**Kick-off: two-wheel robot car chassis for schools**

Schools that teach programming want a small robot car to which pupils add their own controller, motor driver and sensors. We make components for hobby and teaching goods. We plan to sell 20,000 chassis a year, built, without cells or electronics. Schools also expect single drive parts as spares for ten years, so we must control the drawings and tools of whatever wears in the drive.

Targets:
- Payload 1 kg on the deck, its centre up to 25 mm above the deck. You say where it stands. The tail must stay down in a hard start in reverse.
- 6 V from four AA cells (IEC LR6, 14.5 x 50.5 mm). One switch cuts the whole supply.
- 0.5 to 0.8 m/s on the level, loaded or empty. Ramps of 1 in 20 without pause.
- Turns round inside a 320 mm circle, for our maze boards.
- 15 mm clear of the floor under body and drives.
- At most 320 g without cells.
- Wheel travel counted in steps of 12 mm or finer by the schools' fork light sensors: body 14 x 6 mm, gap 5 mm.
- Drives interchange with those that schools own: 18.8 mm thick; shaft 5.4 mm with flats 3.7 mm apart, 9 mm out on both sides; two M3 through-holes 17.5 mm apart, 20.5 mm from the shaft's axis.
- Boards fix with M3 screws, without drilling. Their pattern will change with the curriculum.
- Teachers check the wiring from above, so it must be visible.
- A wheel or drive comes off with screwdriver and spanner, without glue or solder.

Use is indoors and dry, on vinyl, wood and short carpet.

Cost aim: 7 dollars a chassis, tooling included.

We have a toolroom, presses for plastics, rubber and sheet metal, lathes, mills, sheet cutting, wire forming and printing. Die casters, platers and the usual electrical and fastener traders supply us.

## Design

**What the wheels must push**

Chassis, cells and payload come to 0.275 + 0.095 + 1 = 1.37 kg, or 13.4 N. I allow 4% for rolling. A 1 in 20 ramp then takes 13.4 x 0.09 = 1.2 N, or 0.6 N a wheel. In a hard stop the tail goes light and each drive wheel can carry 13.4 / 2 = 6.7 N. I use 7 N for the wheel, shaft and hangers.

**Turning inside 320 mm**

One motor on a common axle, with a steered tail wheel, saves a drive. With 115 mm between axle and tail wheel and 45 degrees of lock, the outer tyre runs about 200 mm from the turning centre. That makes a 400 mm circle, so it loses. Two independent drives turn the car about the middle of its axle. The farthest point is then the tail support, 141 mm away at worst, which gives 282 mm.

A fixed skid at the tail would be cheapest. It carries about 4 N and drags 1.2 N at a friction of 0.3. With the ramp (0.7 N) and the drive wheels' rolling (0.4 N) that is 2.3 N, more than the 1.8 N that the drives give without pause. I buy a swivel castor with a 25 mm roller and 14 mm of trail. It is 33 mm high, and four 12 mm brass posts bring it up to the deck.

**Keeping the tail down**

Two stalled wheels push 6.6 N. The payload's share is 6.6 / 1.37 = 4.8 N, at 73 mm above the floor: 350 N mm that lifts the tail. Centred over the axle, the load's own weight would do nothing against that. At 38 mm behind the axle its weight gives 9.81 x 38 = 373 N mm. The cells, 69 mm behind the axle, and the castor add to that.

**Wheel size and gear ratio**

The lowest fixed hard parts are the drives' hangers, 13.5 mm below the axle. With 15 mm of clearance the wheel's radius must exceed 28.5 mm. I take 33.5 mm, which is 210 mm of travel a turn.

A size 130 brushed motor runs at about 9,600 rpm on 6 V. The speed limits then allow ratios from 42 to about 67. I choose 48: 200 rpm and 0.70 m/s without load. The motor draws 1.2 A stalled, so its winding has 5 ohm. At 0.45 A it sheds 1 W, which I take as its limit without pause. I estimate 0.03 N m at the wheel there and 0.11 N m stalled. The ramp needs 0.6 N x 33.5 mm = 0.020 N m.

**A drive 18.8 mm thick**

The motor is 25 mm long, so it can't lie across an 18.8 mm body. It lies along the car, and a crown gear turns the corner. This also leaves the shaft's inner end free for a counting disc.

Apart from the motor's pinion, the four stages sit on two axes 11.25 mm apart, the output shaft and a 2 mm steel pin: 8:24, 9:36, 18:27 and 12:32, module 0.5. That gives 3 x 4 x 1.5 x 2.67 = 48. The last mesh is the hardest loaded: 110 N mm / 8 mm = 13.8 N on teeth 2.4 mm wide. With a form factor of 0.3 the stress is 13.8 / (2.4 x 0.5 x 0.3) = 38 MPa at stall, against some 65 MPa for acetal.

Acetal and nylon alternate through the first three meshes. The last and slowest is acetal on acetal, with grease. The output shaft and its gear are one acetal moulding. Where its flats begin, 7 N at 19 mm bends it with about 13 MPa. It runs directly in the ABS housing.

**Make or buy the drive**

I estimate a finished drive at about 0.80 dollars, and our own mouldings alone at 1.40. Cost speaks for buying. The ten years of spares decide against it, as a bought drive can change inside without notice. At 40,000 of each part a year, moulds are justified. To hold their number down, the housing is symmetrical about its long axis, so one drive serves left and right.

The two housing halves are ABS with walls of 1.1 to 1.3 mm. Dowels and two tapping screws close them. A polypropylene strap hooks over both halves and holds the motor in. A small window under each hook lets the mould's core form the lip without a slide.

**A deck that can be seen through and changed**

The deck spans from the drives to the castor. As 1 mm steel it would weigh 156 g against 71 g in 3 mm acrylic, and take the car to 360 g. It would also hide the wiring. A clear moulding would pass both tests, but each new board pattern would mean work on a large mould. Laser-cut clear acrylic needs only a new file.

Between axle and castor it sags about 0.35 mm under 1 kg, and this lengthwise bending stresses it by less than 2 MPa. A thickness of 3 mm also suits the snap-in switch. The wide nose has three long slots for M3 screws and a 19 mm round opening, and further holes and windows lie along the deck.

**Hanging the drives**

Each drive hangs between two T-shaped brackets, cut from the deck's offcuts for the sake of cost. Their heads bear on top of the deck and the drive is pushed up against its underside, so the car's weight passes straight into the housing. The wheel stands 19.6 mm outside the drive and tilts it. The inner bracket resists with 7 x 19.6 / 20.3 = 6.8 N, and a stalled wheel raises that to about 10 N.

Two M3 x 30 screws pass through bracket, drive and bracket. The corners of the upper nut would touch the deck, so the deck is notched over it.

**Counting, and hubs that hold**

Twenty slots give 210 / 20 = 10.5 mm a step. The disc's hub holds it 6 mm from the drive, which is room for one leg of the fork. The deck has a cross-shaped opening over it for disc and sensor.

Disc and rim slide on with 0.1 mm of play and grip by six small ribs that are 0.1 mm tight and crush. Shaft and ribs are each held to 0.04 mm either way, so 0.02 mm of grip remains at worst. The rim is ABS with a hollow rubber tyre stretched over it.

**Supply and leads**

The cell holder and the 3 A rocker are bought. Two stalled motors draw 2.4 A. Each motor has its own two-way plug. The supply has a three-way plug that fits no motor socket. The customer's driver goes between them. Clips screwed to the deck take a pull on the plugs. Between holder and switch there is no clip, so a pull on the leads there reaches the holder's joints and the switch's tag. A clip must be added there.

The cell holder is black and reaches 31.5 mm to each side. Motor tags turned inward, at 30.8 mm, would lie hidden under it, so each motor sits with its tags outward, at 49.2 mm, under clear deck. Each motor's clip and plug lie beside the holder, the supply's in front of the switch. The holder's leads leave toward the nose, as from the tail they would have to loop back. They go down through a 7 mm hole beside the switch.

**Assembly and service**

The pinion is pressed on the motor. Pin, shaft and gears go into the case, then motor, crown gear, cover, screws and strap. Disc and leads follow. The inner bracket drops through its slot, the drive comes up, the outer bracket enters its notch, and the long screws go in, the upper one first. Castor, holder, clips, switch and wheels come last. The M3 screws have a dry nylon patch, as liquid threadlock crazes acrylic.

To change a drive, take out the cells, pull the wheel, unplug the motor, loosen its lead clip and take out two screws.

**Check against the brief**

The model below still lacks the fuses that I call for here and the clip between holder and switch. They must be in it before release.

- Payload 1 kg, tail down: not yet shown for a load centred 38 mm behind the axle, as 373 against 350 N mm is a slim lead on an estimated stall torque. That must be measured, and the whole car's balance worked out with it. The switch, the cell holder and the holder's leads are there, so the load has to bridge them or lie round them, and must not pinch the leads. The margin is small, and reversing at full speed exceeds it, so the controller must ramp.
- 6 V, one switch: met, with 4 x 1.5 V in series and the rocker in the only plus lead.
- Speed: met by calculation with 6 V at the motors; with the fuses and a driver between, to be tested. 0.70 m/s without load; loaded, 200 x (1 - 0.009 / 0.11) = 184 rpm, or 0.64 m/s. Each volt lost in the fuses, in the customer's driver or in tired cells takes about 0.12 m/s, so more than 1 V lost can bring the loaded car under 0.5 m/s. The instructions must state the loss that a driver may have.
- Ramp: 0.020 of 0.03 N m; the motor's heating is to be tested, and so is the 4% for rolling on short carpet.
- Turning circle: met, 282 mm.
- Floor clearance: met, 20 mm under the brackets.
- Mass: met, 275 g.
- Counting: met, 10.5 mm.
- Interchangeable drive: met at the shaft, the holes and the faces that the brackets clamp. Beside the brackets, the gear pin's peg stands 2 mm and the strap's hooks 1.2 mm beyond the 18.8 mm. Do the schools' own mounts leave room for them?
- M3 fixing, changeable pattern: met, by 3.5 mm slots, 3.2 mm holes and a deck cut from a file.
- Visible wiring: missed under the switch, which hides its own solder tags; met elsewhere, with each motor's lower tag seen at a slant. The switch's tags have no cheap cure: may teachers check those from below?
- Service: met in layout. The wheel's hold is estimated at 19 to 85 N, and pulling it off is to be tested, as is its grip after refitting, since the ribs crush.
- Cost: not costed; parts, work and tools must be added up against the 7 dollars before release. The offcut brackets, the single drive for both sides and the bought castor serve it. Making the drive works against it.
- Ten years of drive spares: missed for the bought motor, whose brushes wear; our drawings and tools cover the other wearing parts. Would a supply agreement for it do?

Two dangers I don't accept. First, there is no fuse, and the customer's driver must limit a stalled motor's current: a pupil's wiring fault can burn fingers, and a stalled motor sheds 1.2² x 5 = 7 W. A self-resetting fuse must go into the red lead at the holder and one into each motor's red lead, with ratings and voltage loss to be worked out. One that holds 0.45 A trips surely only at about twice that, 0.9 A, which a stalled motor doesn't draw on less than 0.9 x 5 = 4.5 V. It then sheds up to 0.9² x 5 = 4 W, four times its limit, so the driver must also cut off a stalled motor; how hot it gets until then is to be tested.

Trade-offs that I accept: there is no brake. The ABS bores will wear before the gears' steel pin. The castor nudges the tail when the car reverses. The second danger that I don't accept: acrylic can crack in a fall, and a broken edge can cut. Tougher polycarbonate must be weighed for deck and brackets before release, and the instructions must tell teachers to take a cracked car out of use.

design.py (build123d, millimetres) builds the pieces and their assembly, and ends with product, the parts list, where each made piece names the folder of its shop programs. Its other words: bodies: what moves as one, the first standing still; joins: how the copies of a body hold; joints: a tree, each at 0 in the pose drawn; couples: gears, screws, belts and cables; rolls: how it runs on the floor; cables: drawn only; order: each copy with the way it comes from, and how far; show: about six seconds of the product at work; along: threaded on before the wire is fixed; carries: the load of its use; yearly: how many are made in a year; spec: the ratings, loads, sizes and flows of such a product; drives: what moves each axis; tools: tool points with their payload; tolerances: datums, sizes and fits that matter, by piece. Part 1 of 2:

FILE: design.py
"""Two-wheel acrylic robot car chassis. The axle lies at x = 0, the nose at -x, the left wheel at -y."""

import math

from build123d import *


DRAFT = 0.6  # degrees, on moulded walls
SHUT_OFF = 3  # degrees, on the neck's end and in the hook's window, where the mould's halves shut on each other
M3, M3_CLEAR = 3, 3.4
UP = (Align.CENTER, Align.CENTER, Align.MIN)
DOWN = (Align.CENTER, Align.CENTER, Align.MAX)
SIDES = (-1, 1)

# Stance
AXLE_Z = 33.5
TRACK = 138
MOTOR_Y = 40  # middle of each gearbox
PLATE_Z, SHEET = 45, 3
DECK_Z = PLATE_Z + SHEET
WHEEL_TURN = {-1: -1.5, 1: -47}  # each output shaft's flats, about its own axis
SWIVEL_TURN = 18

# Plate: a waist between two half ellipses
WAIST = 103
NOSE_X, NOSE_DEPTH, NOSE_SPAN = -44.5, 34.5, 153
TAIL_X, TAIL_DEPTH = 118, 14.5
WING_ROOT_R, WING_TIP_R = 5, 1
NOSE_SLOT_X, NOSE_SLOT_L, NOSE_SLOT_W = -66.7, 68, 3.5
WING_SLOT = ((-65.5, 38.5), (-50.5, 65))  # centres of its ends
PORT_X, PORT_D = -49, 19
SPARE_HOLES = [  # x, y, diameter; each on both sides
    (-75.8, 7.3, 3), (-67.5, 48.5, 3), (-60.5, 60.5, 3), (-60.5, 24.5, 3.2), (-36, 43.5, 3.2),
    (-22.5, 24.5, 3.2), (32, 14.5, 7), (47.5, 47, 3.2), (63, 39, 4.5), (119.5, 47, 3.2)]
CENTRE_HOLE_PITCH, CENTRE_HOLE_D = 15, 3.2
WINDOW_L, WINDOW_W, WINDOW_PITCH = 8, 4, 8
NOSE_WINDOWS, TAIL_WINDOWS = (-44, 34), (86.7, 42)  # middle of each row of three
CROSS_Y, CROSS_DISC, CROSS_FORK, CROSS_W = 23, 20, 14.5, 6.5  # opening for the disc and a fork sensor
HOLDER_SLOT_L = 4.4  # short, so that the holder's nuts bear on the plate
STEM_PLAY, SLOT_PLAY = 0.25, 0.5  # along a bracket's slot, which aims the wheel, and across it, for the sheet's thickness
NUT_ROOM, NUT_ROOM_R = (6, 3), 0.8  # a notch over each upper motor nut, so that its corners clear the plate
PAYLOAD_X = 38  # the load's centre, a third of the way from the axle to the castor

# T bracket
STEM_W = 12
STEM_L = 28
HEAD_W, HEAD_H = 15.5, 5
BRACKET_R = 1.5
BRACKET_SLOT = 4.2  # the gearbox is pushed up against the plate before its screws are tightened

# TT gearbox, in its own frame: the output shaft is z, the peg's side is +z, the motor lies at +x
BOX_FRONT, BOX_REAR, BOX_T = -11, 26, 18.8
BOX_H = 2 * (PLATE_Z - AXLE_Z)  # the plate rests on it
BOX_R, BOX_EDGE = 5, 0.5
BOX_WALL, ROOM_EDGE = 1.3, 0.4
FRONT_WALL = 1.1  # thinner, so that the nylon wheel's teeth run clear of it, as of the dowels' bosses
FACE = BOX_T / 2
FLOOR = FACE - BOX_WALL
NECK_END, NECK_D, NECK_T = 38, 22.4, 17.4
FIX_X, FIX_PITCH, FIX_D = 20.5, 17.5, 3.1
LUG_L, LUG_W, LUG_T, LUG_HOLE = 4.8, 5.2, 2.7, 2.2
PEG_D, PEG_H = 4, 2
HOOK_X, HOOK_L, HOOK_W, HOOK_H = 33.5, 3.5, 4.4, 1.9
HOOK_LIP, HOOK_GAP = 0.4, 1  # its lip reaches over the strap
HOOK_WINDOW = 1  # through the wall under the lip, for the core that forms it
CASE_SCREW_X, CASE_SCREW_PITCH = 23.2, 11.2
CASE_SCREW, CASE_SCREW_L, CASE_SCREW_HEAD, CASE_SCREW_SINK = 1.7, 12, 3.2, 2.2
PILOT_D, PILOT_L = 1.35, 6
DOWEL_X, DOWEL_PITCH, DOWEL_D, DOWEL_H, DOWEL_BOSS = -8.1, 17.2, 1.4, 2, 3.5
ROOM_TAIL = [(17.9, 7, 1), (21.2, 3.4, 1), (25.4, 3.4)]  # the gear room narrows between the screws
RELIEF_AT, RELIEF_D, RELIEF_H = (24.7, 8.8), 1.9, 5.5
PIN_D, PIN_L, PIN_TOP = 2, 18, 10.1
RUN_PLAY, PIN_PLAY, END_PLAY, PIN_END_PLAY, LEAD_IN = 0.2, 0.15, 0.15, 0.4, 0.3

# Gears: teeth, then shift, addendum and dedendum in modules; long teeth keep them in mesh with all play taken up
MODULE, PRESSURE, BACKLASH = 0.5, 20, 0.1
CENTRES = 11.25  # from the output shaft to the gear pin
MOTOR_PINION = (8, 0.4, 0.85, 1.25)
CROWN_TEETH, CROWN_PINION = 24, (9, 0.6, 0.8, 1.55)
FIRST_WHEEL, FIRST_PINION = (36, -0.6, 1.35, 1.1), (18, 0, 1, 1.25)
SECOND_WHEEL, SECOND_PINION = (27, 0, 1, 1.25), (12, 0.5, 0.85, 1.45)
OUTPUT_WHEEL = (32, 0, 1.2, 1.1)
CROWN_BACK, CROWN_ROOT, CROWN_TIP, CROWN_IN, CROWN_OUT = -4.2, -2.85, -1.75, 5.8, 7.2
FIRST_W = 2
SECOND_Z, SECOND_W = 3.15, 1.7
OUTPUT_Z, OUTPUT_W, COLLAR_D = 5.45, 2.4, 7.4
PINION_L, PINION_BORE, PINION_FLOOR = 5.8, 1.9, 1
FIRST_GATE_R, SECOND_GATE_R, GATE_WELL_D, GATE_WELL_H = 5.4, 4.5, 2, 0.5  # each gate's stub lies in a well, outside the thrust face

# Output shaft, TT standard: 5.4 with two flats 3.7 apart
SHAFT_D, SHAFT_FLATS, SHAFT_OUT, SHAFT_CORE = 5.4, 3.7, 9, 1.9
SHAFT_END = FACE + SHAFT_OUT
SHOULDER = FACE + 0.5  # where the flats begin
SEAT_L, SEAT_PLAY = 8, 0.1  # a hub's seat slides on the shaft
GRIP, CRUSH_RIB_TIP, CRUSH_RIB_L, CRUSH_RIB_X = 0.1, 0.05, 6, 1.1  # only its ribs grip, by so much across the shaft, and their tips crush
GRIP_TOLERANCE = 0.04  # each way, on the shaft's ends and between the ribs' tips
SHAFT_BORE, PIN_BORE, PIN_SOCKET = SHAFT_D + RUN_PLAY, PIN_D + PIN_PLAY, PIN_D + 0.04

# Size 130 motor, along x from the front of its can
MOTOR_X = 27
CAN_D, CAN_FLATS, CAN_L, CAN_WALL, CAP_L = 20.1, 15.1, 20, 0.5, 5
BOSS_D, BOSS_H, BUSH_D = 6.1, 1.6, 4.4
CAP_BOSS_D, CAP_BOSS_H = 10, 2.3
STAKE_L, STAKE_W, STAKE_DEPTH = 2.5, 4, 1  # the can's notches, which run on as grooves along the cap
VENT_X, VENT_PITCH, VENT_L, VENT_W = 13, 7.4, 2.6, 1.2
ROTOR_SHAFT, ROTOR_FRONT, ROTOR_REAR = 2, -9.5, 28
KNURL_D, KNURL_L, KNURL_TEETH = 2.1, 5, 10  # straight, under the pinion
STACK_X, STACK_L, STACK_D, POLE_W = 5.5, 8, 13, 2
COMMUTATOR_X, COMMUTATOR_L, COMMUTATOR_D = 17, 6, 4.2
THRUST_D, REAR_THRUST_L, REAR_THRUST_PLAY = 3.4, 1, 0.2  # the rear collar keeps the commutator off its bush, and the pinion in mesh
TAG_X, TAG_Y, TAG_Z = 21.7, 6, 9.2
MOTOR_END = MOTOR_X + CAN_L + CAP_L
PINION_X = MOTOR_X + ROTOR_FRONT - PINION_FLOOR

# Motor strap
STRAP_T, STRAP_W, STRAP_BEND = 0.8, 9, 2.5
STRAP_TIP, STRAP_EYE_L, STRAP_EYE_W = HOOK_X - 3, 9.5, 12.5
STRAP_WINDOW = (4, 5)
STRAP_HOLE, STRAP_RING = CAP_BOSS_D + 0.2, 15
STRAP_STRETCH = 0.2  # each leg is so much short of its hook, and pulls with about 3 N

# Encoder disc
DISC_D, DISC_T = 25.5, 2.6
DISC_SLOTS, DISC_SLOT_R, DISC_SLOT_L, DISC_SLOT_W = 20, 9.2, 3.6, 1.3
DISC_HUB_D, DISC_HUB_L = 8, 5.5  # it stops on the shaft's shoulder, with the disc in the plate's opening

# Rim, about z, its show face at +z
WHEEL_W = 26
RIM_FACE = WHEEL_W / 2
LIP_R, LIP_T, BARREL_R, BARREL_IN = 26.5, 1.3, 25, 23.7
BEAD_W, BEAD_RIB_R, BEAD_RIB_T = 1.4, 26.2, 1.1
LEDGE_R, LEDGE_Z, LEDGE_T, WELL_R = 20.6, 9.2, 1.4, 23
SPOKES, SPOKE_R, SPOKE_TIP_W, SPOKE_ROOT_W, SPOKE_FILLET = 5, 21.6, 5.8, 11.5, 6.5
SPOKE_HUB_Z, SPOKE_TIP_Z, SPOKE_T = 12.6, 11, 2.2
DISH_R, DISH_FLOOR_R, DISH_Z, DISH_WALL = 9.3, 7.8, 7.8, 1.5
CAP_R, CAP_Z = 4.7, 10.6
STUD_R, STUD_D = 6.2, 1.6
HUB_R = 4.1
HUB_END = MOTOR_Y + SHAFT_END - SEAT_L - TRACK / 2
RIB_T, RIB_HUB_Z, RIB_RIM_Z = 1.3, 4, -3

# Tyre
TYRE_R, SHOULDER_R, SIDEWALL_R = AXLE_Z, 32.5, 30
SHOULDER_Z = 9.5
TREAD_DEPTH = 0.8
CARCASS, BEAD_STRETCH = 1.8, 0.8
TREAD_PITCHES, TREAD_START, BLOCK_L = 30, 1.5, 4.8
TREAD_ROWS = [(0.5, 3.3, 0.4, 1.2), (4.2, 7.4, 1.2, 0.4), (8.4, 12, 0, 0)]  # from and to across, and the stagger at each

# Swivel castor, hanging from its top face
CASTOR_X, CASTOR_HOLES = 114.5, (23, 30)
POST_L, POST_AF = 12, 4.7
CASTOR_H = PLATE_Z - POST_L
CASTOR_PLATE, CASTOR_T, CASTOR_HOLE = (31, 38), 1, 3.6
RACE_R, RACE_Z, BALL_D = 10, -2.8, 2
LOWER_RACE_R, LOWER_BALL_D = 5.2, 1.5
CROWN_D, FORK_GAP, FORK_EYE, KINGPIN_D = 27, 14.6, 4.4, 5
FORK_TOP = RACE_Z - BALL_D
CUP_TOP = FORK_TOP - CASTOR_T - LOWER_BALL_D
TRAIL, ROLLER_D, ROLLER_W, ROLLER_AXLE = 14, 25, 13, 4
ROLLER_Z = ROLLER_D / 2 - CASTOR_H

# Holder for four AA cells (IEC LR6, 14.5 x 50.5), which lie along x
HOLDER_X = 69
HOLDER_L, HOLDER_W, HOLDER_H = 58, 63, 15
HOLDER_FLOOR, END_WALL, DIVIDER_T, NOTCH_Z, TAB_Z = 1.6, 1.5, 0.7, 7.2, 14.3
CELL_D, CELL_PITCH = 14.6, 15.2
CELL_Z = HOLDER_FLOOR + CELL_D / 2
BAYS = [(k - 1.5) * CELL_PITCH for k in range(4)]
INNER_END = HOLDER_L / 2 - END_WALL
LINK_T, EYELET_D, EYELET_SINK = 0.3, 3, 0.6
STRIP_W = 1.2
RETURN_Z = HOLDER_FLOOR + STRIP_W / 2  # the minus strip runs along the floor, clear of the spring that it passes
END_SLOT_Y, END_SLOT = 2, (1.2, 6)
# The springs' turns nest. Cells of 49.2 to 50.5 leave them 4.4 to 3.1 of room, where they press with 6 to 8 N
COIL_WIRE, COIL_R, COIL_TIP_R, COIL_L, COIL_TURNS = 0.55, 4.5, 2.1, 11, 4
LEAD_D, LEAD_Z, RED_Y, BLACK_Y = 1.6, 3.6, -20.8, -17.8

# Rocker switch 15 x 10.5 in its standard cut-out of 13.5 x 8.5
SWITCH_X = 28.5
BEZEL, BEZEL_H, SWITCH_CUT, SWITCH_DEPTH = (15, 10.5), 2, (13.5, 8.5), 9
ROCKER_L, ROCKER_W, ROCKER_PIVOT, ROCKER_THROW = 11, 6.6, 0.6, 28
SWITCH_TAGS, SWITCH_TAG_L, SWITCH_EYE_D, SWITCH_EYE_Z = (0, 4.5), 5, 1.2, -3.5

# Plugs for the buyer's motor driver, and the clips that take a pull on their leads, all under clear plate:
# each motor's beside the holder, the supply's in front of the switch, where its clip hangs from the middle centre hole
PLUG_X, PLUG_Y, PLUG_Z = 88, 46.6, 41
SUPPLY_X, SUPPLY_Y = -20, -7.6
CLIP_X, CLIP_Y = 70, 39
PLUG_L, PLUG_H, PLUG_PITCH, PLUG_WALL = 8, 4, 2.5, 0.6
MOTOR_WAYS, SUPPLY_WAYS = 2, 3  # the supply's plug leaves its middle way empty, and fits no motor socket
WAY_W, WAY_L, WAY_MOUTH = 1.8, 3, 1
CLIP_T, CLIP_W, CLIP_REACH, CLIP_LEADS, CLIP_SQUEEZE = 0.8, 6.5, 7.6, 4, 0.15

# Screws and nuts
PAN_D, PAN_H = 5.6, 2.4  # ISO 7045 M3
SUNK_D, SUNK_H, SUNK_RIM = 5.5, 1.55, 0.3  # ISO 7046 M3
NUT_AF, NUT_H = 5.5, 2.4  # ISO 4032 M3
LONG_SCREW, DECK_SCREW, CASTOR_SCREW = 30, 8, 6


def lean(height, degrees=DRAFT):
    return height * math.tan(math.radians(degrees))


def polar(radius, radians):
    return radius * math.cos(radians), radius * math.sin(radians)


def both_sides(*points):
    return [(x, side * y) for x, y in points for side in SIDES]


def corners(sketch, *points):
    return [v for v in sketch.vertices() if any(math.dist((v.X, v.Y), p) < 0.01 for p in points)]


def section(*points):
    """A closed outline; a third number rounds that corner."""
    with BuildSketch(mode=Mode.PRIVATE) as outline:
        turn = sum(a[0] * b[1] - b[0] * a[1] for a, b in zip(points, points[1:] + points[:1]))
        Polygon(*[p[:2] for p in (points if turn > 0 else points[::-1])], align=None)
        for p in points:
            if len(p) == 3:
                fillet(corners(outline, p[:2]), p[2])
    return outline.sketch


def turned(*points):
    """An outline of radius and height, to revolve about z."""
    return Plane.XZ * section(*points)


def double_d(diameter, flats):
    with BuildSketch(mode=Mode.PRIVATE) as outline:
        Circle(diameter / 2)
        Rectangle(diameter + 1, flats, mode=Mode.INTERSECT)
    return outline.sketch


def hub_seat():
    return double_d(SHAFT_D + SEAT_PLAY, SHAFT_FLATS + SEAT_PLAY)


def crush_ribs():
    """V ribs of 90 degrees in a hub's seat, rooted in its wall: two on each flat of the shaft, one on each round. Their tips follow the shaft."""
    tip, root = CRUSH_RIB_TIP / 2, SEAT_PLAY + GRIP
    rib = section((-tip, 0), (root, -tip - root), (root, tip + root))
    with BuildSketch(mode=Mode.PRIVATE) as ribs:
        with GridLocations(2 * CRUSH_RIB_X, 0, 2, 1), PolarLocations((SHAFT_FLATS - GRIP) / 2, 2, start_angle=90):
            add(rib)
        with PolarLocations((SHAFT_D - GRIP) / 2, 2):
            add(rib)
        add(double_d(SHAFT_D - GRIP, SHAFT_FLATS - GRIP), mode=Mode.SUBTRACT)
    return ribs.sketch


def spur(teeth, shift, addendum, dedendum):
    """Involute teeth, one of them on +x."""
    pitch, alpha = MODULE * teeth / 2, math.radians(PRESSURE)
    base, root = pitch * math.cos(alpha), pitch - MODULE * (dedendum - shift)
    tip = pitch + MODULE * (shift + addendum)
    thick = MODULE * (math.pi / 2 + 2 * shift * math.tan(alpha)) - BACKLASH / 2

    def half(r):
        angle = math.acos(min(base / r, 1))
        return thick / (2 * pitch) + math.tan(alpha) - alpha - math.tan(angle) + angle

    start, step = max(base, root), 2 * math.pi / teeth
    radii = [start + (tip - start) * k / 4 for k in range(5)]
    with BuildLine(mode=Mode.PRIVATE) as tooth:
        for side in SIDES:
            Spline([polar(r, side * half(r)) for r in radii])
            if root < base:
                Line(polar(root, side * half(base)), polar(base, side * half(base)))
        ThreePointArc(polar(tip, -half(tip)), polar(tip, 0), polar(tip, half(tip)))
        ThreePointArc(polar(root, half(start)), polar(root, step / 2), polar(root, step - half(start)))
    return Face(Wire([edge.rotate(Axis.Z, 360 * k / teeth) for k in range(teeth) for edge in tooth.edges()]))


def level(z):
    return Plane.XY.offset(z)


def across(x):
    return Plane.YZ.offset(x)


# ---------------------------------------------------------------- acrylic

def make_plate():
    with BuildPart() as plate:
        with BuildSketch() as outline:
            with Locations((NOSE_X, 0)):
                Ellipse(NOSE_DEPTH, NOSE_SPAN / 2)
                Rectangle(NOSE_DEPTH + 1, NOSE_SPAN + 1, align=(Align.MIN, Align.CENTER), mode=Mode.SUBTRACT)
                Rectangle(TAIL_X - NOSE_X, WAIST, align=(Align.MIN, Align.CENTER))
            with Locations((TAIL_X, 0)):
                Ellipse(TAIL_DEPTH, WAIST / 2)
            fillet(corners(outline, *both_sides((NOSE_X, WAIST / 2))), WING_ROOT_R)
            fillet(corners(outline, *both_sides((NOSE_X, NOSE_SPAN / 2))), WING_TIP_R)
        extrude(amount=SHEET)
        with BuildSketch():  # openings for the kit's own parts
            with Locations(*both_sides(*[(FIX_X, MOTOR_Y + side * (FACE + SHEET / 2)) for side in SIDES])):
                Rectangle(STEM_W + STEM_PLAY, SHEET + SLOT_PLAY)
            with Locations(*both_sides((FIX_X, MOTOR_Y - FACE - SHEET))):
                RectangleRounded(NUT_ROOM[0], 2 * NUT_ROOM[1], NUT_ROOM_R)
            with Locations(*both_sides((0, CROSS_Y))):
                Rectangle(CROSS_DISC, CROSS_W)
                Rectangle(CROSS_W, CROSS_FORK)
            with Locations((SWITCH_X, 0)):
                Rectangle(*SWITCH_CUT)
            with Locations(*both_sides((HOLDER_X, BAYS[-1]))):
                SlotOverall(HOLDER_SLOT_L, M3_CLEAR, rotation=90)
            with Locations(*both_sides((CLIP_X, CLIP_Y))):
                Circle(M3_CLEAR / 2)
            with Locations((CASTOR_X, 0)), GridLocations(*CASTOR_HOLES, 2, 2):
                Circle(M3_CLEAR / 2)
        extrude(amount=SHEET, mode=Mode.SUBTRACT)
        with BuildSketch():  # openings for the buyer's boards, sensors and leads
            with Locations((NOSE_SLOT_X, 0)):
                SlotOverall(NOSE_SLOT_L, NOSE_SLOT_W, rotation=90)
            for side in SIDES:
                SlotArc(Edge.make_line(*[(x, side * y) for x, y in WING_SLOT]), NOSE_SLOT_W)
            with Locations((PORT_X, 0)):
                Circle(PORT_D / 2)
            for x, y, diameter in SPARE_HOLES:
                with Locations(*both_sides((x, y))):
                    Circle(diameter / 2)
            with GridLocations(CENTRE_HOLE_PITCH, 0, 3, 1):
                Circle(CENTRE_HOLE_D / 2)
            with Locations(*both_sides(NOSE_WINDOWS)), GridLocations(0, WINDOW_PITCH, 1, 3):
                Rectangle(WINDOW_L, WINDOW_W)
            with Locations(*both_sides(TAIL_WINDOWS)), GridLocations(WINDOW_PITCH, 0, 3, 1):
                Rectangle(WINDOW_W, WINDOW_L)
        extrude(amount=SHEET, mode=Mode.SUBTRACT)
    return plate.part


def make_bracket():
    """The head's underside lies on y = 0."""
    half = [(STEM_W / 2, -STEM_L, BRACKET_R), (STEM_W / 2, 0), (HEAD_W / 2, 0), (HEAD_W / 2, HEAD_H, BRACKET_R)]
    with BuildPart() as bracket:
        extrude(section(*half, *[(-x, *rest) for x, *rest in half[::-1]]), SHEET)
        with BuildSketch():
            with Locations((0, AXLE_Z - DECK_Z)), GridLocations(0, FIX_PITCH, 1, 2):
                SlotOverall(BRACKET_SLOT, M3_CLEAR, rotation=90)
        extrude(amount=SHEET, mode=Mode.SUBTRACT)
    return bracket.part


# ---------------------------------------------------------------- gearbox

def housing_skin():
    """The outside of half a gearbox, standing on its seam."""
    with BuildPart() as neck:
        extrude(across(0) * double_d(NECK_D, NECK_T), NECK_END)
        with BuildSketch():
            with Locations((BOX_REAR, 0)):
                Rectangle(2 * (NECK_END - BOX_REAR), 2 * NECK_D)
        extrude(amount=FACE, taper=SHUT_OFF, mode=Mode.INTERSECT)
    with BuildPart() as skin:
        extrude(section((BOX_FRONT, -BOX_H / 2, BOX_R), (BOX_REAR, -BOX_H / 2), (BOX_REAR, BOX_H / 2), (BOX_FRONT, BOX_H / 2, BOX_R)), FACE, taper=DRAFT)
        fillet(skin.edges().group_by(Axis.Z)[-1], BOX_EDGE)
        add(neck.part)
        flat = NECK_T / 2  # the strap rides up the hook's ramp and is drawn in under its lip
        lip, top = HOOK_X - HOOK_LIP, flat + HOOK_H
        hook = section((HOOK_X, flat), (HOOK_X + HOOK_L, flat), (HOOK_X + 1, top), (lip, top, 0.4), (lip, flat + HOOK_GAP), (HOOK_X, flat + HOOK_GAP))
        extrude(Plane.XZ * hook, HOOK_W / 2, both=True)
    return skin.part


def hook_window():
    """It widens from the lip toward the seam on three sides; the fourth is the face that the strap pulls on."""
    lip = NECK_T / 2 + HOOK_GAP
    grow = lean(lip, SHUT_OFF)
    with BuildPart() as window:
        with BuildSketch():
            with Locations((HOOK_X, 0)):
                Rectangle(2 * (HOOK_WINDOW + grow), HOOK_W + 2 * grow)
        extrude(amount=lip, taper=SHUT_OFF)
        split(bisect_by=across(HOOK_X), keep=Keep.BOTTOM)
    return window.part


def housing_half():
    """What case and cover share: the gear room, the motor's cradle and the fixing holes."""
    wall = BOX_H / 2 - BOX_WALL
    side = [(BOX_FRONT + FRONT_WALL, wall, BOX_R - BOX_WALL), (ROOM_TAIL[0][0], wall), *ROOM_TAIL]
    with BuildPart() as cradle:
        extrude(across(MOTOR_X - 1) * double_d(CAN_D + END_PLAY, CAN_FLATS + END_PLAY), CAN_L)
        with BuildSketch():
            with Locations((MOTOR_X - lean(CAN_FLATS / 2), 0)):
                Rectangle(CAN_L, 2 * CAN_D, align=(Align.MIN, Align.CENTER))
        extrude(amount=FACE, taper=DRAFT, mode=Mode.INTERSECT)
        with BuildSketch(across(CASE_SCREW_X)):
            Circle((BOSS_D + END_PLAY) / 2)
        extrude(amount=CAP_L)
    with BuildPart() as room:
        extrude(section(*side, *[(x, -y, *rest) for x, y, *rest in side[::-1]]), FLOOR, taper=DRAFT)
        fillet(room.edges().group_by(Axis.Z)[-1], ROOM_EDGE)
    skin, window = housing_skin(), hook_window()
    with BuildPart() as half:
        add(skin)
        add(room.part, mode=Mode.SUBTRACT)
        add(cradle.part, mode=Mode.SUBTRACT)
        add(window, mode=Mode.SUBTRACT)
        with Locations(*both_sides((DOWEL_X, DOWEL_PITCH / 2))):
            Cone(DOWEL_BOSS / 2, DOWEL_BOSS / 2 + lean(FLOOR, 1), FLOOR, align=UP)
        with Locations(*both_sides((FIX_X, FIX_PITCH / 2))):
            Cone(FIX_D / 2 + lean(FACE), FIX_D / 2, FACE, align=UP, mode=Mode.SUBTRACT)
            with Locations((0, 0, FACE)):
                Cone(FIX_D / 2 - LEAD_IN, FIX_D / 2 + LEAD_IN, 2 * LEAD_IN, align=DOWN, mode=Mode.SUBTRACT)
        with Locations(*both_sides(RELIEF_AT)):  # the rear corners are cored
            Cone(RELIEF_D / 2, RELIEF_D / 2 - lean(RELIEF_H), RELIEF_H, align=UP, mode=Mode.SUBTRACT)
    return half.part


def make_gear_case():
    half = housing_half()
    with BuildPart() as case:
        add(half)
        with Locations((CENTRES, 0, FACE)):  # the peg holds the gear pin's end
            Cylinder(PEG_D / 2, PEG_H, align=UP)
        fillet(case.edges().group_by(Axis.Z)[-1], BOX_EDGE)
        with Locations((CENTRES, 0, PIN_TOP)):
            Cylinder(PIN_SOCKET / 2, PIN_TOP, align=DOWN, mode=Mode.SUBTRACT)
        tip, root = BOX_FRONT - LUG_L, BOX_FRONT - END_PLAY
        with BuildSketch() as lug:
            add(section((tip, -LUG_W / 2, 0.6), (root, -LUG_W / 2), (root, LUG_W / 2), (tip, LUG_W / 2, 0.6)))
            with Locations((BOX_FRONT - LUG_L / 2, 0)):
                Circle(LUG_HOLE / 2, mode=Mode.SUBTRACT)
        extrude(amount=LUG_T / 2, both=True)
        with Locations((BOX_FRONT, 0)):
            Box(BOX_WALL, LUG_W, LUG_T / 2, align=UP)
        Hole(SHAFT_BORE / 2)
        for x, bore in ((0, SHAFT_BORE), (CENTRES, PIN_SOCKET)):
            with Locations((x, 0, FLOOR)):
                Cone(bore / 2 + LEAD_IN, bore / 2 - LEAD_IN, 2 * LEAD_IN, align=UP, mode=Mode.SUBTRACT)
        with Locations(*both_sides((CASE_SCREW_X, CASE_SCREW_PITCH / 2))):
            Cone(CASE_SCREW / 2 + 0.1 + lean(FACE), CASE_SCREW / 2 + 0.1, FACE, align=UP, mode=Mode.SUBTRACT)
            with Locations((0, 0, FACE)):
                Cylinder(CASE_SCREW_HEAD / 2 + 0.1, CASE_SCREW_SINK, align=DOWN, mode=Mode.SUBTRACT)
        with Locations(*both_sides((DOWEL_X, DOWEL_PITCH / 2))):  # sockets for the cover's dowels
            Cylinder((DOWEL_D + PIN_PLAY) / 2, DOWEL_H + 0.5, align=UP, mode=Mode.SUBTRACT)
    return case.part


def make_gear_cover():
    half = housing_half()
    with BuildPart() as cover:
        add(half)
        for x, top, radius, bore in ((0, FIRST_W / 2 + END_PLAY, 3.75, SHAFT_BORE), (CENTRES, END_PLAY - CROWN_BACK, 2.2, PIN_SOCKET)):  # bearing bosses
            with Locations((x, 0, top)):
                Cone(radius, radius + lean(FLOOR - top, 1), FLOOR - top, align=UP)
                Cone(bore / 2 + LEAD_IN, bore / 2 - LEAD_IN, 2 * LEAD_IN, align=UP, mode=Mode.SUBTRACT)
        Cone(SHAFT_BORE / 2 + lean(FACE), SHAFT_BORE / 2, FACE, align=UP, mode=Mode.SUBTRACT)  # narrowest at the outer end, which carries the wheel's load
        with Locations((CENTRES, 0)):
            Cylinder(PIN_SOCKET / 2, PIN_L - PIN_TOP + PIN_END_PLAY, align=UP, mode=Mode.SUBTRACT)
        with Locations(*both_sides((CASE_SCREW_X, CASE_SCREW_PITCH / 2))):  # pilot holes
            Cone(PILOT_D / 2, PILOT_D / 2 - lean(PILOT_L), PILOT_L, align=UP, mode=Mode.SUBTRACT)
        with Locations(*both_sides((DOWEL_X, DOWEL_PITCH / 2))):
            Cylinder(DOWEL_D / 2, DOWEL_H, align=DOWN)
        chamfer(cover.edges().group_by(Axis.Z)[0], 0.2)
    return cover.part


def make_pinion():
    """Its bore is blind: it is pressed on until the shaft's end meets the floor."""
    with BuildPart() as pinion:
        extrude(spur(*MOTOR_PINION), PINION_L)
        with Locations((0, 0, PINION_FLOOR)):
            Cylinder(PINION_BORE / 2, PINION_L, align=UP, mode=Mode.SUBTRACT)
        chamfer(pinion.faces().sort_by(Axis.Z)[-1].inner_wires()[0].edges(), LEAD_IN)
    return pinion.part


def crown_gap(radius):
    """The room that a tooth of the motor's pinion sweeps at that radius of the crown."""
    teeth, shift = MOTOR_PINION[:2]
    alpha, rolling = math.radians(PRESSURE), radius * teeth / CROWN_TEETH
    flank = math.acos(MODULE * CROWN_TEETH / 2 * math.cos(alpha) / radius)
    angle = (math.pi / 2 + 2 * shift * math.tan(alpha)) / teeth + math.tan(alpha) - alpha - math.tan(flank) + flank
    widths = [(max(rolling * angle + BACKLASH / 2 + (z + rolling) * math.tan(flank), 0.1), z) for z in (CROWN_ROOT, CROWN_TIP)]
    return across(radius) * section(*widths, *[(-y, z) for y, z in widths[::-1]])


def make_crown_gear():
    with BuildPart() as gap:
        loft([crown_gap(CROWN_IN - 0.1), crown_gap(CROWN_OUT + 0.1)], ruled=True)
    with BuildPart() as crown:
        revolve(turned((0, CROWN_BACK), (CROWN_OUT, CROWN_BACK), (CROWN_OUT, CROWN_TIP), (CROWN_IN, CROWN_TIP), (CROWN_IN, CROWN_ROOT - 0.1), (0, CROWN_ROOT - 0.1)))
        with PolarLocations(0, CROWN_TEETH):
            add(gap.part, mode=Mode.SUBTRACT)
        extrude(level(CROWN_BACK) * spur(*CROWN_PINION), SECOND_Z - END_PLAY - CROWN_BACK)
        Hole(PIN_BORE / 2)
        chamfer(crown.faces().sort_by(Axis.Z)[-1].inner_wires()[0].edges(), LEAD_IN)
    return crown.part


def make_first_gear():
    """It turns loose on the output shaft."""
    with BuildPart() as gear:
        extrude(spur(*FIRST_WHEEL), FIRST_W / 2, both=True)
        extrude(spur(*FIRST_PINION), OUTPUT_Z - END_PLAY)
        Hole(SHAFT_BORE / 2)
        chamfer(gear.faces().sort_by(Axis.Z)[-1].inner_wires()[0].edges(), LEAD_IN)
        with Locations((FIRST_GATE_R, 0, -FIRST_W / 2)):
            Cylinder(GATE_WELL_D / 2, GATE_WELL_H, align=UP, mode=Mode.SUBTRACT)
    return gear.part


def make_second_gear():
    with BuildPart() as gear:
        extrude(level(SECOND_Z) * spur(*SECOND_WHEEL), SECOND_W)
        extrude(level(SECOND_Z) * spur(*SECOND_PINION), FLOOR - END_PLAY - SECOND_Z)
        Hole(PIN_BORE / 2)
        chamfer(gear.faces().sort_by(Axis.Z)[-1].inner_wires()[0].edges(), LEAD_IN)
        with Locations((SECOND_GATE_R, 0, SECOND_Z)):
            Cylinder(GATE_WELL_D / 2, GATE_WELL_H, align=UP, mode=Mode.SUBTRACT)
    return gear.part


def make_output_shaft():
    with BuildPart() as shaft:
        extrude(double_d(SHAFT_D, SHAFT_FLATS), SHAFT_END, both=True)
        chamfer(shaft.edges().group_by(Axis.Z)[0] + shaft.edges().group_by(Axis.Z)[-1], LEAD_IN)
        Cylinder(SHAFT_D / 2, 2 * SHOULDER)
        extrude(level(OUTPUT_Z) * spur(*OUTPUT_WHEEL), OUTPUT_W)
        with Locations((0, 0, OUTPUT_Z)):
            Cylinder(COLLAR_D / 2, FLOOR - END_PLAY - OUTPUT_Z, align=UP)
        for side in SIDES:  # cored from both ends
            revolve(turned((0, side), (SHAFT_CORE / 2 - lean(SHAFT_END), side), (SHAFT_CORE / 2, side * SHAFT_END), (0, side * SHAFT_END)), mode=Mode.SUBTRACT)
    return shaft.part


def make_gear_pin():
    with BuildPart() as pin:
        Cylinder(PIN_D / 2, PIN_L, align=UP)
        chamfer(pin.edges().filter_by(GeomType.CIRCLE), 0.2)
    return pin.part


def strap_bow(grow):
    """The room between the strap's legs, grown by so much; the legs open a little toward their tips."""
    half = [(x, NECK_T / 2 + lean(NECK_END - x) + grow, *bend) for x, *bend in ((STRAP_TIP,), (MOTOR_END + grow, STRAP_BEND + grow))]
    return Plane.XZ * section(*half, *[(x, -z, *rest) for x, z, *rest in half[::-1]])


def make_strap():
    with BuildPart() as outline:
        with BuildSketch():  # a band with an eye for each hook
            with Locations((STRAP_TIP + STRAP_EYE_L / 2, 0)):
                RectangleRounded(STRAP_EYE_L, STRAP_EYE_W, 1.5)
                Rectangle(CAN_L + CAP_L, STRAP_W, align=(Align.MIN, Align.CENTER))
            with Locations((HOOK_X + STRAP_STRETCH, 0)):
                Rectangle(*STRAP_WINDOW, align=(Align.MIN, Align.CENTER), mode=Mode.SUBTRACT)
        extrude(amount=BOX_T, both=True)
        with BuildSketch(across(MOTOR_END)):  # a ring round the rear bearing
            Circle(STRAP_RING / 2)
        extrude(amount=STRAP_BEND, both=True)
        with BuildSketch(across(MOTOR_END)):
            Circle(STRAP_HOLE / 2)
        extrude(amount=STRAP_BEND, both=True, mode=Mode.SUBTRACT)
    with BuildPart() as strap:
        extrude(strap_bow(STRAP_T), STRAP_RING, both=True)
        extrude(strap_bow(0), STRAP_RING, both=True, mode=Mode.SUBTRACT)
        add(outline.part, mode=Mode.INTERSECT)
    return strap.part


def make_disc():
    """Its hub's end lies on z = 0."""
    with BuildPart() as disc:
        Cone(DISC_HUB_D / 2, DISC_HUB_D / 2 + lean(DISC_HUB_L, 1), DISC_HUB_L, align=UP)
        with BuildSketch(level(DISC_HUB_L)):
            Circle(DISC_D / 2)
            with PolarLocations(DISC_SLOT_R, DISC_SLOTS):
                Rectangle(DISC_SLOT_L, DISC_SLOT_W, mode=Mode.SUBTRACT)
        extrude(amount=DISC_T)
        seat = level(DISC_HUB_L) * hub_seat()
        extrude(seat, DISC_T, mode=Mode.SUBTRACT)
        extrude(seat, -DISC_HUB_L, taper=-DRAFT, mode=Mode.SUBTRACT)
        chamfer(disc.faces().sort_by(Axis.Z)[0].inner_wires()[0].edges(), LEAD_IN)
        extrude(level(DISC_HUB_L + DISC_T) * crush_ribs(), LEAD_IN - DISC_T)
    return disc.part


# ---------------------------------------------------------------- motor (bought)

def make_motor_can():
    with BuildPart() as can:
        extrude(across(0) * double_d(CAN_D, CAN_FLATS), CAN_L)
        fillet(can.edges().group_by(Axis.X)[0], 0.9)
        extrude(across(CAN_WALL) * double_d(CAN_D - 2 * CAN_WALL, CAN_FLATS - 2 * CAN_WALL), CAN_L, mode=Mode.SUBTRACT)
        with BuildSketch(across(0)):
            Circle(BOSS_D / 2)
        extrude(amount=-BOSS_H)
        with BuildSketch(across(0)):
            Circle(BUSH_D / 2)
        extrude(amount=BOSS_H, both=True, mode=Mode.SUBTRACT)
        with Locations(*both_sides((CAN_L, CAN_D / 2))):  # notches where the can is staked to the cap
            Box(2 * STAKE_L, 2 * STAKE_DEPTH, STAKE_W, mode=Mode.SUBTRACT)
        with BuildSketch():
            with Locations(*both_sides((VENT_X, VENT_PITCH / 2))):
                SlotOverall(VENT_L, VENT_W)
        extrude(amount=-CAN_FLATS, mode=Mode.SUBTRACT)
    return can.part


def make_motor_bush():
    with BuildPart() as bush:
        with BuildSketch(across(0)):
            Circle(BUSH_D / 2)
            Circle(ROTOR_SHAFT / 2 + 0.02, mode=Mode.SUBTRACT)
        extrude(amount=BOSS_H + CAN_WALL)
    return bush.part


def make_motor_magnet():
    with BuildPart() as magnet:
        with BuildSketch(across(STACK_X - 2)):
            Circle(CAN_D / 2 - CAN_WALL)
            Circle(STACK_D / 2 + 0.4, mode=Mode.SUBTRACT)
            Rectangle(CAN_D, STACK_D - 1, align=(Align.MIN, Align.CENTER), mode=Mode.INTERSECT)
        extrude(amount=STACK_L + 4)
    return magnet.part


def make_motor_brush():
    """A solder tag and the leaf that bears on the commutator."""
    touch, t = COMMUTATOR_D / 2 + 0.02, 0.2
    path = [(TAG_Y, TAG_Z + 1), (TAG_Y, 4.5), (touch, 1), (touch, -2)]
    with BuildPart() as brush:
        extrude(across(TAG_X) * section(*path, *[(y + t, z) for y, z in path[::-1]]), 1, both=True)
        with Locations((TAG_X, TAG_Y, TAG_Z)):
            Cylinder(0.5, 2, rotation=(90, 0, 0), mode=Mode.SUBTRACT)
    return brush.part


def make_motor_cap():
    with BuildPart() as cap:
        extrude(across(CAN_L) * double_d(CAN_D, CAN_FLATS), CAP_L)
        fillet(cap.edges().group_by(Axis.X)[-1], 1.5)
        extrude(across(CAN_L) * double_d(CAN_D - 2 * CAN_WALL, CAN_FLATS - 2 * CAN_WALL), -STAKE_L)
        extrude(across(CAN_L + CAP_L - 1.5) * double_d(CAN_D - 3.4, CAN_FLATS - 3.4), -CAN_L, mode=Mode.SUBTRACT)
        with BuildSketch(across(CAN_L + CAP_L)):
            Circle(CAP_BOSS_D / 2)
            Circle(ROTOR_SHAFT / 2 + RUN_PLAY, mode=Mode.SUBTRACT)
        extrude(amount=CAP_BOSS_H)
        chamfer(cap.faces().sort_by(Axis.X)[-1].outer_wire().edges(), LEAD_IN)
        with BuildSketch(across(CAN_L + CAP_L)):
            Circle(BUSH_D / 2)
        extrude(amount=BOSS_H, both=True, mode=Mode.SUBTRACT)
        with Locations(*both_sides((CAN_L, CAN_D / 2))):
            Box(2 * CAP_L, 2 * STAKE_DEPTH, STAKE_W, mode=Mode.SUBTRACT)
        with Locations(*both_sides((TAG_X, TAG_Y + 0.1))):
            Box(2, 0.2, TAG_Z, align=UP, mode=Mode.SUBTRACT)
    return cap.part


def make_motor_rotor():
    with BuildPart() as rotor:
        with BuildSketch(across(STACK_X)):  # three T poles
            Circle(STACK_D / 2)
            Circle(STACK_D / 2 - 0.9, mode=Mode.SUBTRACT)
            with PolarLocations(STACK_D / 2, 3, start_angle=60):
                Rectangle(3, 1.8, mode=Mode.SUBTRACT)
            with PolarLocations(0, 3):
                Rectangle(STACK_D / 2 - 0.5, POLE_W, align=(Align.MIN, Align.CENTER))
            Circle(POLE_W)
        extrude(amount=STACK_L)
        with BuildSketch(across(ROTOR_FRONT + KNURL_L)):
            Circle(ROTOR_SHAFT / 2)
        extrude(amount=ROTOR_REAR - ROTOR_FRONT - KNURL_L)
        knurl = [polar((KNURL_D, 2 * ROTOR_SHAFT - KNURL_D)[k % 2] / 2, math.pi * k / KNURL_TEETH) for k in range(2 * KNURL_TEETH)]
        extrude(across(ROTOR_FRONT) * section(*knurl), KNURL_L)
        with BuildSketch(across(CAN_WALL + 0.1)):  # thrust collar
            Circle(THRUST_D / 2)
        extrude(amount=1.5)
        with BuildSketch(across(CAN_L + CAP_L - CAN_WALL - REAR_THRUST_PLAY)):
            Circle(THRUST_D / 2)
        extrude(amount=-REAR_THRUST_L)
    return rotor.part


def make_motor_winding():
    """Three coils and the three-segment commutator."""
    with BuildPart() as coil:
        with BuildSketch(Plane.XZ.offset(-2.1)):
            with Locations((STACK_X + STACK_L / 2, 0)):
                RectangleRounded(STACK_L + 4, POLE_W + 4, 2.2)
                Rectangle(STACK_L, POLE_W, mode=Mode.SUBTRACT)
        extrude(amount=-2.5)
    with BuildPart() as winding:
        with BuildSketch(across(COMMUTATOR_X)):
            Circle(COMMUTATOR_D / 2)
            with PolarLocations(COMMUTATOR_D / 2, 3, start_angle=60):
                Rectangle(0.8, 0.3, mode=Mode.SUBTRACT)
            Circle(ROTOR_SHAFT / 2, mode=Mode.SUBTRACT)
        extrude(amount=COMMUTATOR_L)
        with BuildSketch(across(COMMUTATOR_X + 0.5)):  # risers
            with PolarLocations(2.2, 3):
                Circle(0.4)
        extrude(amount=STACK_X + STACK_L - COMMUTATOR_X)
        with Locations(*[Rot(120 * k, 0, 0) for k in range(3)]):
            add(coil.part)
    return winding.part


# ---------------------------------------------------------------- wheel

def spoke_back():
    """Radius and height of the spokes' hidden face, from the dish to the ledge."""
    return [(DISH_R + 1.1, SPOKE_HUB_Z - SPOKE_T), (LEDGE_R, LEDGE_Z - 0.4)]


def make_rim():
    seat = RIM_FACE - LIP_T
    rib = seat - BEAD_W
    outside = [(LIP_R, RIM_FACE, 0.6), (LIP_R, seat + 0.1), (BARREL_R, seat), (BARREL_R, rib), (BEAD_RIB_R, rib - 0.1),
               (BEAD_RIB_R, rib - BEAD_RIB_T + 0.1), (BARREL_R, rib - BEAD_RIB_T)]
    with BuildPart() as spokes:
        with BuildSketch(level(DISH_Z)) as star:
            root, tip = SPOKE_ROOT_W / 2, SPOKE_TIP_W / 2
            with PolarLocations(0, SPOKES):
                add(section((CAP_R, -root), (SPOKE_R, -tip, 0.8), (SPOKE_R, tip, 0.8), (CAP_R, root)))
            fillet([v for v in star.vertices() if DISH_FLOOR_R < math.hypot(v.X, v.Y) < LEDGE_R], SPOKE_FILLET)
        extrude(amount=WHEEL_W)
        revolve(turned((DISH_R, SPOKE_HUB_Z), (DISH_R, SPOKE_HUB_Z - SPOKE_T), *spoke_back(), (WELL_R, LEDGE_Z - 0.4), (WELL_R, SPOKE_TIP_Z),
                       (DISH_R + 5, SPOKE_HUB_Z, 30)), mode=Mode.INTERSECT)
    with BuildPart() as web:  # a rib behind each spoke
        deep = SPOKE_HUB_Z - RIB_RIM_Z
        extrude(across(0) * section((-RIB_T / 2, SPOKE_HUB_Z), (RIB_T / 2, SPOKE_HUB_Z), (RIB_T / 2 - lean(deep), RIB_RIM_Z), (lean(deep) - RIB_T / 2, RIB_RIM_Z)), BARREL_R)
        side = section((HUB_R, RIB_HUB_Z), (DISH_R, RIB_HUB_Z, 5), (LEDGE_R - 4, RIB_RIM_Z, 8), (BARREL_IN + 0.5, RIB_RIM_Z), (BARREL_IN + 0.5, LEDGE_Z - 0.2),
                       (LEDGE_R, LEDGE_Z - 0.2), (DISH_R + 0.5, SPOKE_TIP_Z), (DISH_FLOOR_R + 0.5, DISH_Z - 0.5), (HUB_R, DISH_Z - 0.5))
        extrude(Plane.XZ * side, RIB_T, both=True, mode=Mode.INTERSECT)
    with BuildPart() as rim:
        under = LEDGE_Z - LEDGE_T
        revolve(turned(*outside, *[(r, -z, *rest) for r, z, *rest in outside[::-1]], (BARREL_IN, -RIM_FACE, 0.6), (BARREL_IN - lean(RIM_FACE + under), under),
                       (LEDGE_R, under), (LEDGE_R, LEDGE_Z), (WELL_R, LEDGE_Z, 0.5), (WELL_R + 0.4, RIM_FACE, 0.8)))
        back = DISH_Z - DISH_WALL
        revolve(turned((0, CAP_Z), (CAP_R - 0.1, CAP_Z, 0.9), (CAP_R, DISH_Z), (DISH_FLOOR_R, DISH_Z, 0.6), (DISH_R - 0.1, SPOKE_HUB_Z), (DISH_R + 1.2, SPOKE_HUB_Z),
                       spoke_back()[0], (DISH_FLOOR_R + 1.1, back, 1.5), (HUB_R + lean(back - HUB_END), back), (HUB_R, HUB_END), (0, HUB_END)))
        add(spokes.part)
        with PolarLocations(0, SPOKES):
            add(web.part)
        with Locations((0, 0, DISH_Z)), PolarLocations(STUD_R, 4):  # dummy wheel nuts
            Cone(STUD_D / 2, STUD_D / 4, STUD_D / 2, align=UP)
        extrude(level(HUB_END) * hub_seat(), SEAT_L, mode=Mode.SUBTRACT)
        chamfer(rim.faces().sort_by(Axis.Z)[0].inner_wires()[0].edges(), LEAD_IN)
        extrude(level(HUB_END + SEAT_L) * crush_ribs(), -CRUSH_RIB_L)
        extrude(level(HUB_END + SEAT_L) * double_d(SHAFT_D - 1, SHAFT_FLATS - 0.4), CAP_Z - DISH_WALL - HUB_END - SEAT_L, taper=DRAFT, mode=Mode.SUBTRACT)  # cored
    return rim.part


def tyre_section(under, side, bore):
    """The crowned outline, so far under the tread, between the sidewalls at +-side."""
    shoulder, edge = (SHOULDER_R - under, SHOULDER_Z - 0.4 * under), (SIDEWALL_R - 0.6 * under, side)
    with BuildSketch(Plane.XZ, mode=Mode.PRIVATE) as outline:
        with BuildLine():
            crown = ThreePointArc((shoulder[0], -shoulder[1]), (TYRE_R - under, 0), shoulder)
            TangentArc(shoulder, edge, tangent=crown % 1)
            TangentArc(crown @ 0, (edge[0], -side), tangent=-(crown % 0))
            Polyline(edge, (bore, side), (bore, -side), (edge[0], -side))
        make_face()
    return outline.sketch


def tyre_room():
    """The air inside the tyre, open to the rim."""
    with BuildPart() as room:
        revolve(tyre_section(TREAD_DEPTH + CARCASS, RIM_FACE - LIP_T - BEAD_W, 0))
    return room.part


def make_tyre():
    with BuildPart() as blocks:  # one pitch of the tread: six blocks in a zigzag
        with BuildSketch(across(LIP_R)):
            for start, end, first, last in TREAD_ROWS:
                block = section((first - BLOCK_L / 2, start), (first + BLOCK_L / 2, start), (last + BLOCK_L / 2, end), (last - BLOCK_L / 2, end))
                with PolarLocations(0, 2):
                    add(block)
        extrude(amount=TYRE_R)
        revolve(tyre_section(0, RIM_FACE, SIDEWALL_R - 1), mode=Mode.INTERSECT)
        revolve(tyre_section(TREAD_DEPTH + 0.4, RIM_FACE - 0.4, BARREL_R), mode=Mode.SUBTRACT)
    room = tyre_room()
    with BuildPart() as tyre:
        revolve(tyre_section(TREAD_DEPTH, RIM_FACE, BARREL_R - BEAD_STRETCH))
        add(room, mode=Mode.SUBTRACT)
        with Locations((0, 0, -RIM_FACE), (0, 0, RIM_FACE)):  # the rim's lips lie flush in the sidewalls
            Cylinder(LIP_R - 0.04, 2 * LIP_T, mode=Mode.SUBTRACT)
        with PolarLocations(0, TREAD_PITCHES, start_angle=TREAD_START):
            add(blocks.part)
    return tyre.part


# ---------------------------------------------------------------- castor (bought)

def make_castor_plate():
    floor = RACE_Z + CASTOR_T
    top = [(KINGPIN_D / 2, -0.4), (5.5, -0.4), (7.8, floor), (12, floor), (14.2, 0), (15, 0)]
    with BuildPart() as plate:
        with BuildSketch() as outline:
            Rectangle(*CASTOR_PLATE)
            with Locations(*both_sides((0, CASTOR_PLATE[1] / 2 + 23))):  # its short sides are hollowed
                Circle(25, mode=Mode.SUBTRACT)
            fillet(outline.vertices().group_by(Axis.X)[0] + outline.vertices().group_by(Axis.X)[-1], 4)
            Circle(top[-1][0], mode=Mode.SUBTRACT)
            with GridLocations(*CASTOR_HOLES, 2, 2):
                Circle(CASTOR_HOLE / 2, mode=Mode.SUBTRACT)
        extrude(amount=-CASTOR_T)
        revolve(turned(*top, *[(r, z - CASTOR_T) for r, z in top[::-1]]))
    return plate.part


def make_castor_kingpin():
    under, r = CUP_TOP - 0.8, KINGPIN_D / 2
    with BuildPart() as pin:
        revolve(turned((0, 1.2), (4, 1.2, 0.7), (4, -0.4), (r, -0.4), (r, under), (3.6, under), (3.6, under - 1, 0.7), (0, under - 1)))
    return pin.part


def make_castor_cup():
    r, rim = KINGPIN_D / 2, LOWER_RACE_R + 0.9
    with BuildPart() as cup:
        revolve(turned((r, CUP_TOP), (rim, CUP_TOP), (rim, CUP_TOP + 1), (rim + 0.8, CUP_TOP + 1), (rim + 0.8, CUP_TOP - 0.8, 1), (r, CUP_TOP - 0.8)))
    return cup.part


def make_castor_balls():
    with BuildPart() as balls:
        for radius, z, diameter, count in ((RACE_R, RACE_Z, BALL_D, 24), (LOWER_RACE_R, FORK_TOP - CASTOR_T, LOWER_BALL_D, 16)):
            with Locations((0, 0, z - diameter / 2)), PolarLocations(radius, count):
                Sphere(diameter / 2 - 0.01)
    return balls.part


def fork_shell(inset):
    """The fork is drawn from a round crown down to two flat legs."""
    legs = FORK_GAP + 2 * (CASTOR_T - inset)
    with BuildPart() as shell:
        for z, x, length, width in ((FORK_TOP - inset, 0, CROWN_D, CROWN_D), (FORK_TOP - 2.5, 0, CROWN_D, CROWN_D), (FORK_TOP - 10, 8, 38, None), (-CASTOR_H, 8, 38, None)):
            wide = width - 2 * inset if width else legs
            with BuildSketch(level(z)):
                with Locations((x, 0)):
                    RectangleRounded(length - 2 * inset, wide, wide / 2 - 0.1)
        loft(ruled=True)
    return shell.part


def make_castor_fork():
    outer, inner = fork_shell(0), fork_shell(CASTOR_T)
    with BuildPart() as fork:
        add(outer)
        add(inner, mode=Mode.SUBTRACT)
        skirt, edge = FORK_TOP - 2.3, CROWN_D / 2 + 1
        with BuildSketch(Plane.XZ):  # each leg tapers to an eye round the axle
            with Locations((TRAIL, ROLLER_Z)):
                Circle(FORK_EYE)
            eye = [polar(FORK_EYE, math.radians(angle)) for angle in (32, 237)]
            add(section((-edge, skirt), (8.5, skirt), *[(TRAIL + x, ROLLER_Z + z) for x, z in eye]))
            with Locations((0, skirt)):
                Rectangle(2 * edge, -skirt, align=(Align.CENTER, Align.MIN))
        extrude(amount=CROWN_D, both=True, mode=Mode.INTERSECT)
        for r in (RACE_R - 2.1, RACE_R + 1.1):  # the race's two beads
            revolve(turned((r, FORK_TOP), (r + 1, FORK_TOP), (r + 0.8, FORK_TOP + 1), (r + 0.2, FORK_TOP + 1)))
        Hole(KINGPIN_D / 2 + 0.1)
        with Locations((TRAIL, 0, ROLLER_Z)):
            Cylinder(ROLLER_AXLE / 2, CROWN_D, rotation=(90, 0, 0), mode=Mode.SUBTRACT)
    return fork.part


def make_castor_axle():
    """A hollow rivet, rolled over both legs."""
    r, grip = ROLLER_AXLE / 2, FORK_GAP / 2 + CASTOR_T
    end = [(r, grip), (3.4, grip), (3.4, grip + 1, 0.7), (1.4, grip + 1, 0.7)]
    with BuildPart() as axle:
        revolve(turned(*end, *[(x, -z, *rest) for x, z, *rest in end[::-1]]))
    return axle.part


def make_castor_roller():
    r, w, hub = ROLLER_D / 2, ROLLER_W / 2, FORK_GAP / 2 - 0.15
    side = [(ROLLER_AXLE / 2 + 0.1, hub), (4, hub), (4.5, w - 1), (r - 3.2, w - 1), (r - 2.7, w), (r - 0.7, w, 1.2), (r, 2, 15)]
    with BuildPart() as roller:
        revolve(turned(*side, *[(x, -z, *rest) for x, z, *rest in side[::-1]]))
    return roller.part


def make_post():
    with BuildPart() as post:
        Cylinder(0.59 * POST_AF, POST_L, align=UP)
        chamfer(post.edges().filter_by(GeomType.CIRCLE), 0.4)
        with BuildSketch():
            RegularPolygon(POST_AF / 2, 6, major_radius=False)
        extrude(amount=POST_L, mode=Mode.INTERSECT)
        Hole(M3 / 2)
    return post.part

# ---------------------------------------------------------------- cell holder and switch (bought)

def make_holder_links():
    """Strips that set the cells in series and join the two end contacts to the leads"""
    with BuildPart() as links:
        with BuildSketch(across(-INNER_END)):
            with Locations((-CELL_PITCH, CELL_Z), (CELL_PITCH, CELL_Z)):
                SlotCenterToCenter(CELL_PITCH, EYELET_D + 1.4)
        extrude(amount=LINK_T)
        with BuildSketch(across(INNER_END)):
            with Locations((0, CELL_Z)):
                SlotCenterToCenter(CELL_PITCH, EYELET_D + 1.4)
            with Locations((BAYS[0], CELL_Z), (BAYS[-1], CELL_Z)):
                Circle(EYELET_D / 2 + 0.7)
            minus = [(BAYS[-1], CELL_Z), (BAYS[-1], RETURN_Z), (BLACK_Y, RETURN_Z), (BLACK_Y, LEAD_Z)]
            for run in (((BAYS[0], CELL_Z), (RED_Y, LEAD_Z)), *zip(minus, minus[1:])):
                SlotArc(Edge.make_line(*run), STRIP_W)
        extrude(amount=-LINK_T)
        with BuildSketch(across(0)):
            with Locations(*[(y, CELL_Z) for y in BAYS]):
                Circle(EYELET_D / 2)
        extrude(amount=HOLDER_L, both=True, mode=Mode.SUBTRACT)
    return links.part


def make_holder_tray():
    links, w = make_holder_links(), HOLDER_W / 2
    with BuildPart() as tray:
        top = CELL_Z + w - BAYS[-1]
        with BuildSketch(across(0)):  # the side walls curl over the outer cells
            add(section((-w, 0), (w, 0), (w, top, top - CELL_Z), (-w, top, top - CELL_Z)))
            with Locations((0, CELL_Z)):
                SlotCenterToCenter(2 * BAYS[-1], CELL_D, mode=Mode.SUBTRACT)
                Rectangle(2 * BAYS[-1] + 10.5, HOLDER_H, align=(Align.CENTER, Align.MIN), mode=Mode.SUBTRACT)
        extrude(amount=INNER_END, both=True)
        with BuildSketch(Plane.XZ):  # two spring tabs a side, with a finger notch between them
            with Locations((0, NOTCH_Z)):
                Rectangle(HOLDER_L, HOLDER_H, align=(Align.CENTER, Align.MIN))
            for side in SIDES:
                tab = [(7.3, NOTCH_Z), (24.4, NOTCH_Z), (23.8, TAB_Z, 2), (8.6, TAB_Z, 2)]
                add(section(*[(side * x, *rest) for x, *rest in tab]), mode=Mode.SUBTRACT)
        extrude(amount=HOLDER_W, both=True, mode=Mode.SUBTRACT)
        with BuildSketch(*[Plane.XZ.offset(k * CELL_PITCH) for k in (-1, 0, 1)]):
            add(section((-INNER_END, 1), (INNER_END, 1), (INNER_END, 13), (18.5, 6.5), (-18.5, 6.5), (-INNER_END, 13)))
        extrude(amount=DIVIDER_T / 2, both=True)
        with BuildSketch(across(INNER_END), across(-HOLDER_L / 2)):
            add(section((-w, 0), (w, 0), (w, HOLDER_H, 3.5), (-w, HOLDER_H, 3.5)))
        extrude(amount=END_WALL)
        add(links, mode=Mode.SUBTRACT)
        for side in SIDES:
            with Locations(*[Location((side * HOLDER_L / 2, y, CELL_Z), (0, 90 * side, 0)) for y in BAYS]):
                CounterBoreHole(EYELET_D / 2, 3.7, EYELET_SINK, depth=END_WALL)
        with Locations(*[Location((HOLDER_L / 2, y, LEAD_Z), (0, 90, 0)) for y in (RED_Y, BLACK_Y)]):
            Hole(LEAD_D / 2 + 0.2, depth=END_WALL)
        with BuildSketch(across(-INNER_END)):
            with Locations((END_SLOT_Y, CELL_Z)):
                Rectangle(*END_SLOT)
        extrude(amount=-END_WALL, mode=Mode.SUBTRACT)
        with Locations(*[(0, y, HOLDER_FLOOR) for y in BAYS]):
            CounterSinkHole(M3_CLEAR / 2, SUNK_D / 2 + SUNK_RIM, counter_sink_angle=90)
    return tray.part


def eyelet(under):
    """A brass eyelet through the end wall and the link on z = 0, with so much more under its flange."""
    r, grip, top = EYELET_D / 2, LINK_T + END_WALL - EYELET_SINK, under + 0.8
    with BuildPart() as rivet:
        revolve(turned((r - 0.4, top, 0.3), (2.8, top, 0.6), (2.8, under), (r, under), (r, -grip), (2.3, -grip), (2.3, -grip - 0.5, 0.3), (r - 0.4, -grip - 0.5)))
    return rivet.part


def make_holder_contact():
    return eyelet(0)


def make_holder_eyelet():
    return eyelet(COIL_WIRE)


def make_holder_spring():
    """Its foot is closed in under the eyelet's flange, and its tip is wound flat."""
    coil = Helix(COIL_L / COIL_TURNS, COIL_L, COIL_R, center=(0, 0, COIL_WIRE / 2), cone_angle=-math.degrees(math.atan((COIL_R - COIL_TIP_R) / COIL_L)))
    turns = [coil.edge().trim(k / COIL_TURNS, (k + 1) / COIL_TURNS) for k in range(COIL_TURNS)]
    tip = CenterArc((0, 0, COIL_L + COIL_WIRE / 2), COIL_TIP_R, 0, 270).edge()
    eye = EYELET_D / 2 + COIL_WIRE
    with BuildPart() as spring:
        with BuildSketch():
            Circle(eye)
            Rectangle(COIL_R + COIL_WIRE / 2 + 0.1, COIL_WIRE, align=(Align.MIN, Align.CENTER))
            Circle(EYELET_D / 2, mode=Mode.SUBTRACT)
        extrude(amount=COIL_WIRE)
        for turn in [*turns, tip]:
            with BuildSketch(Plane(turn @ 0, z_dir=turn % 0)):
                Circle(COIL_WIRE / 2 - 0.01)
            sweep(path=turn, is_frenet=True)
    return spring.part
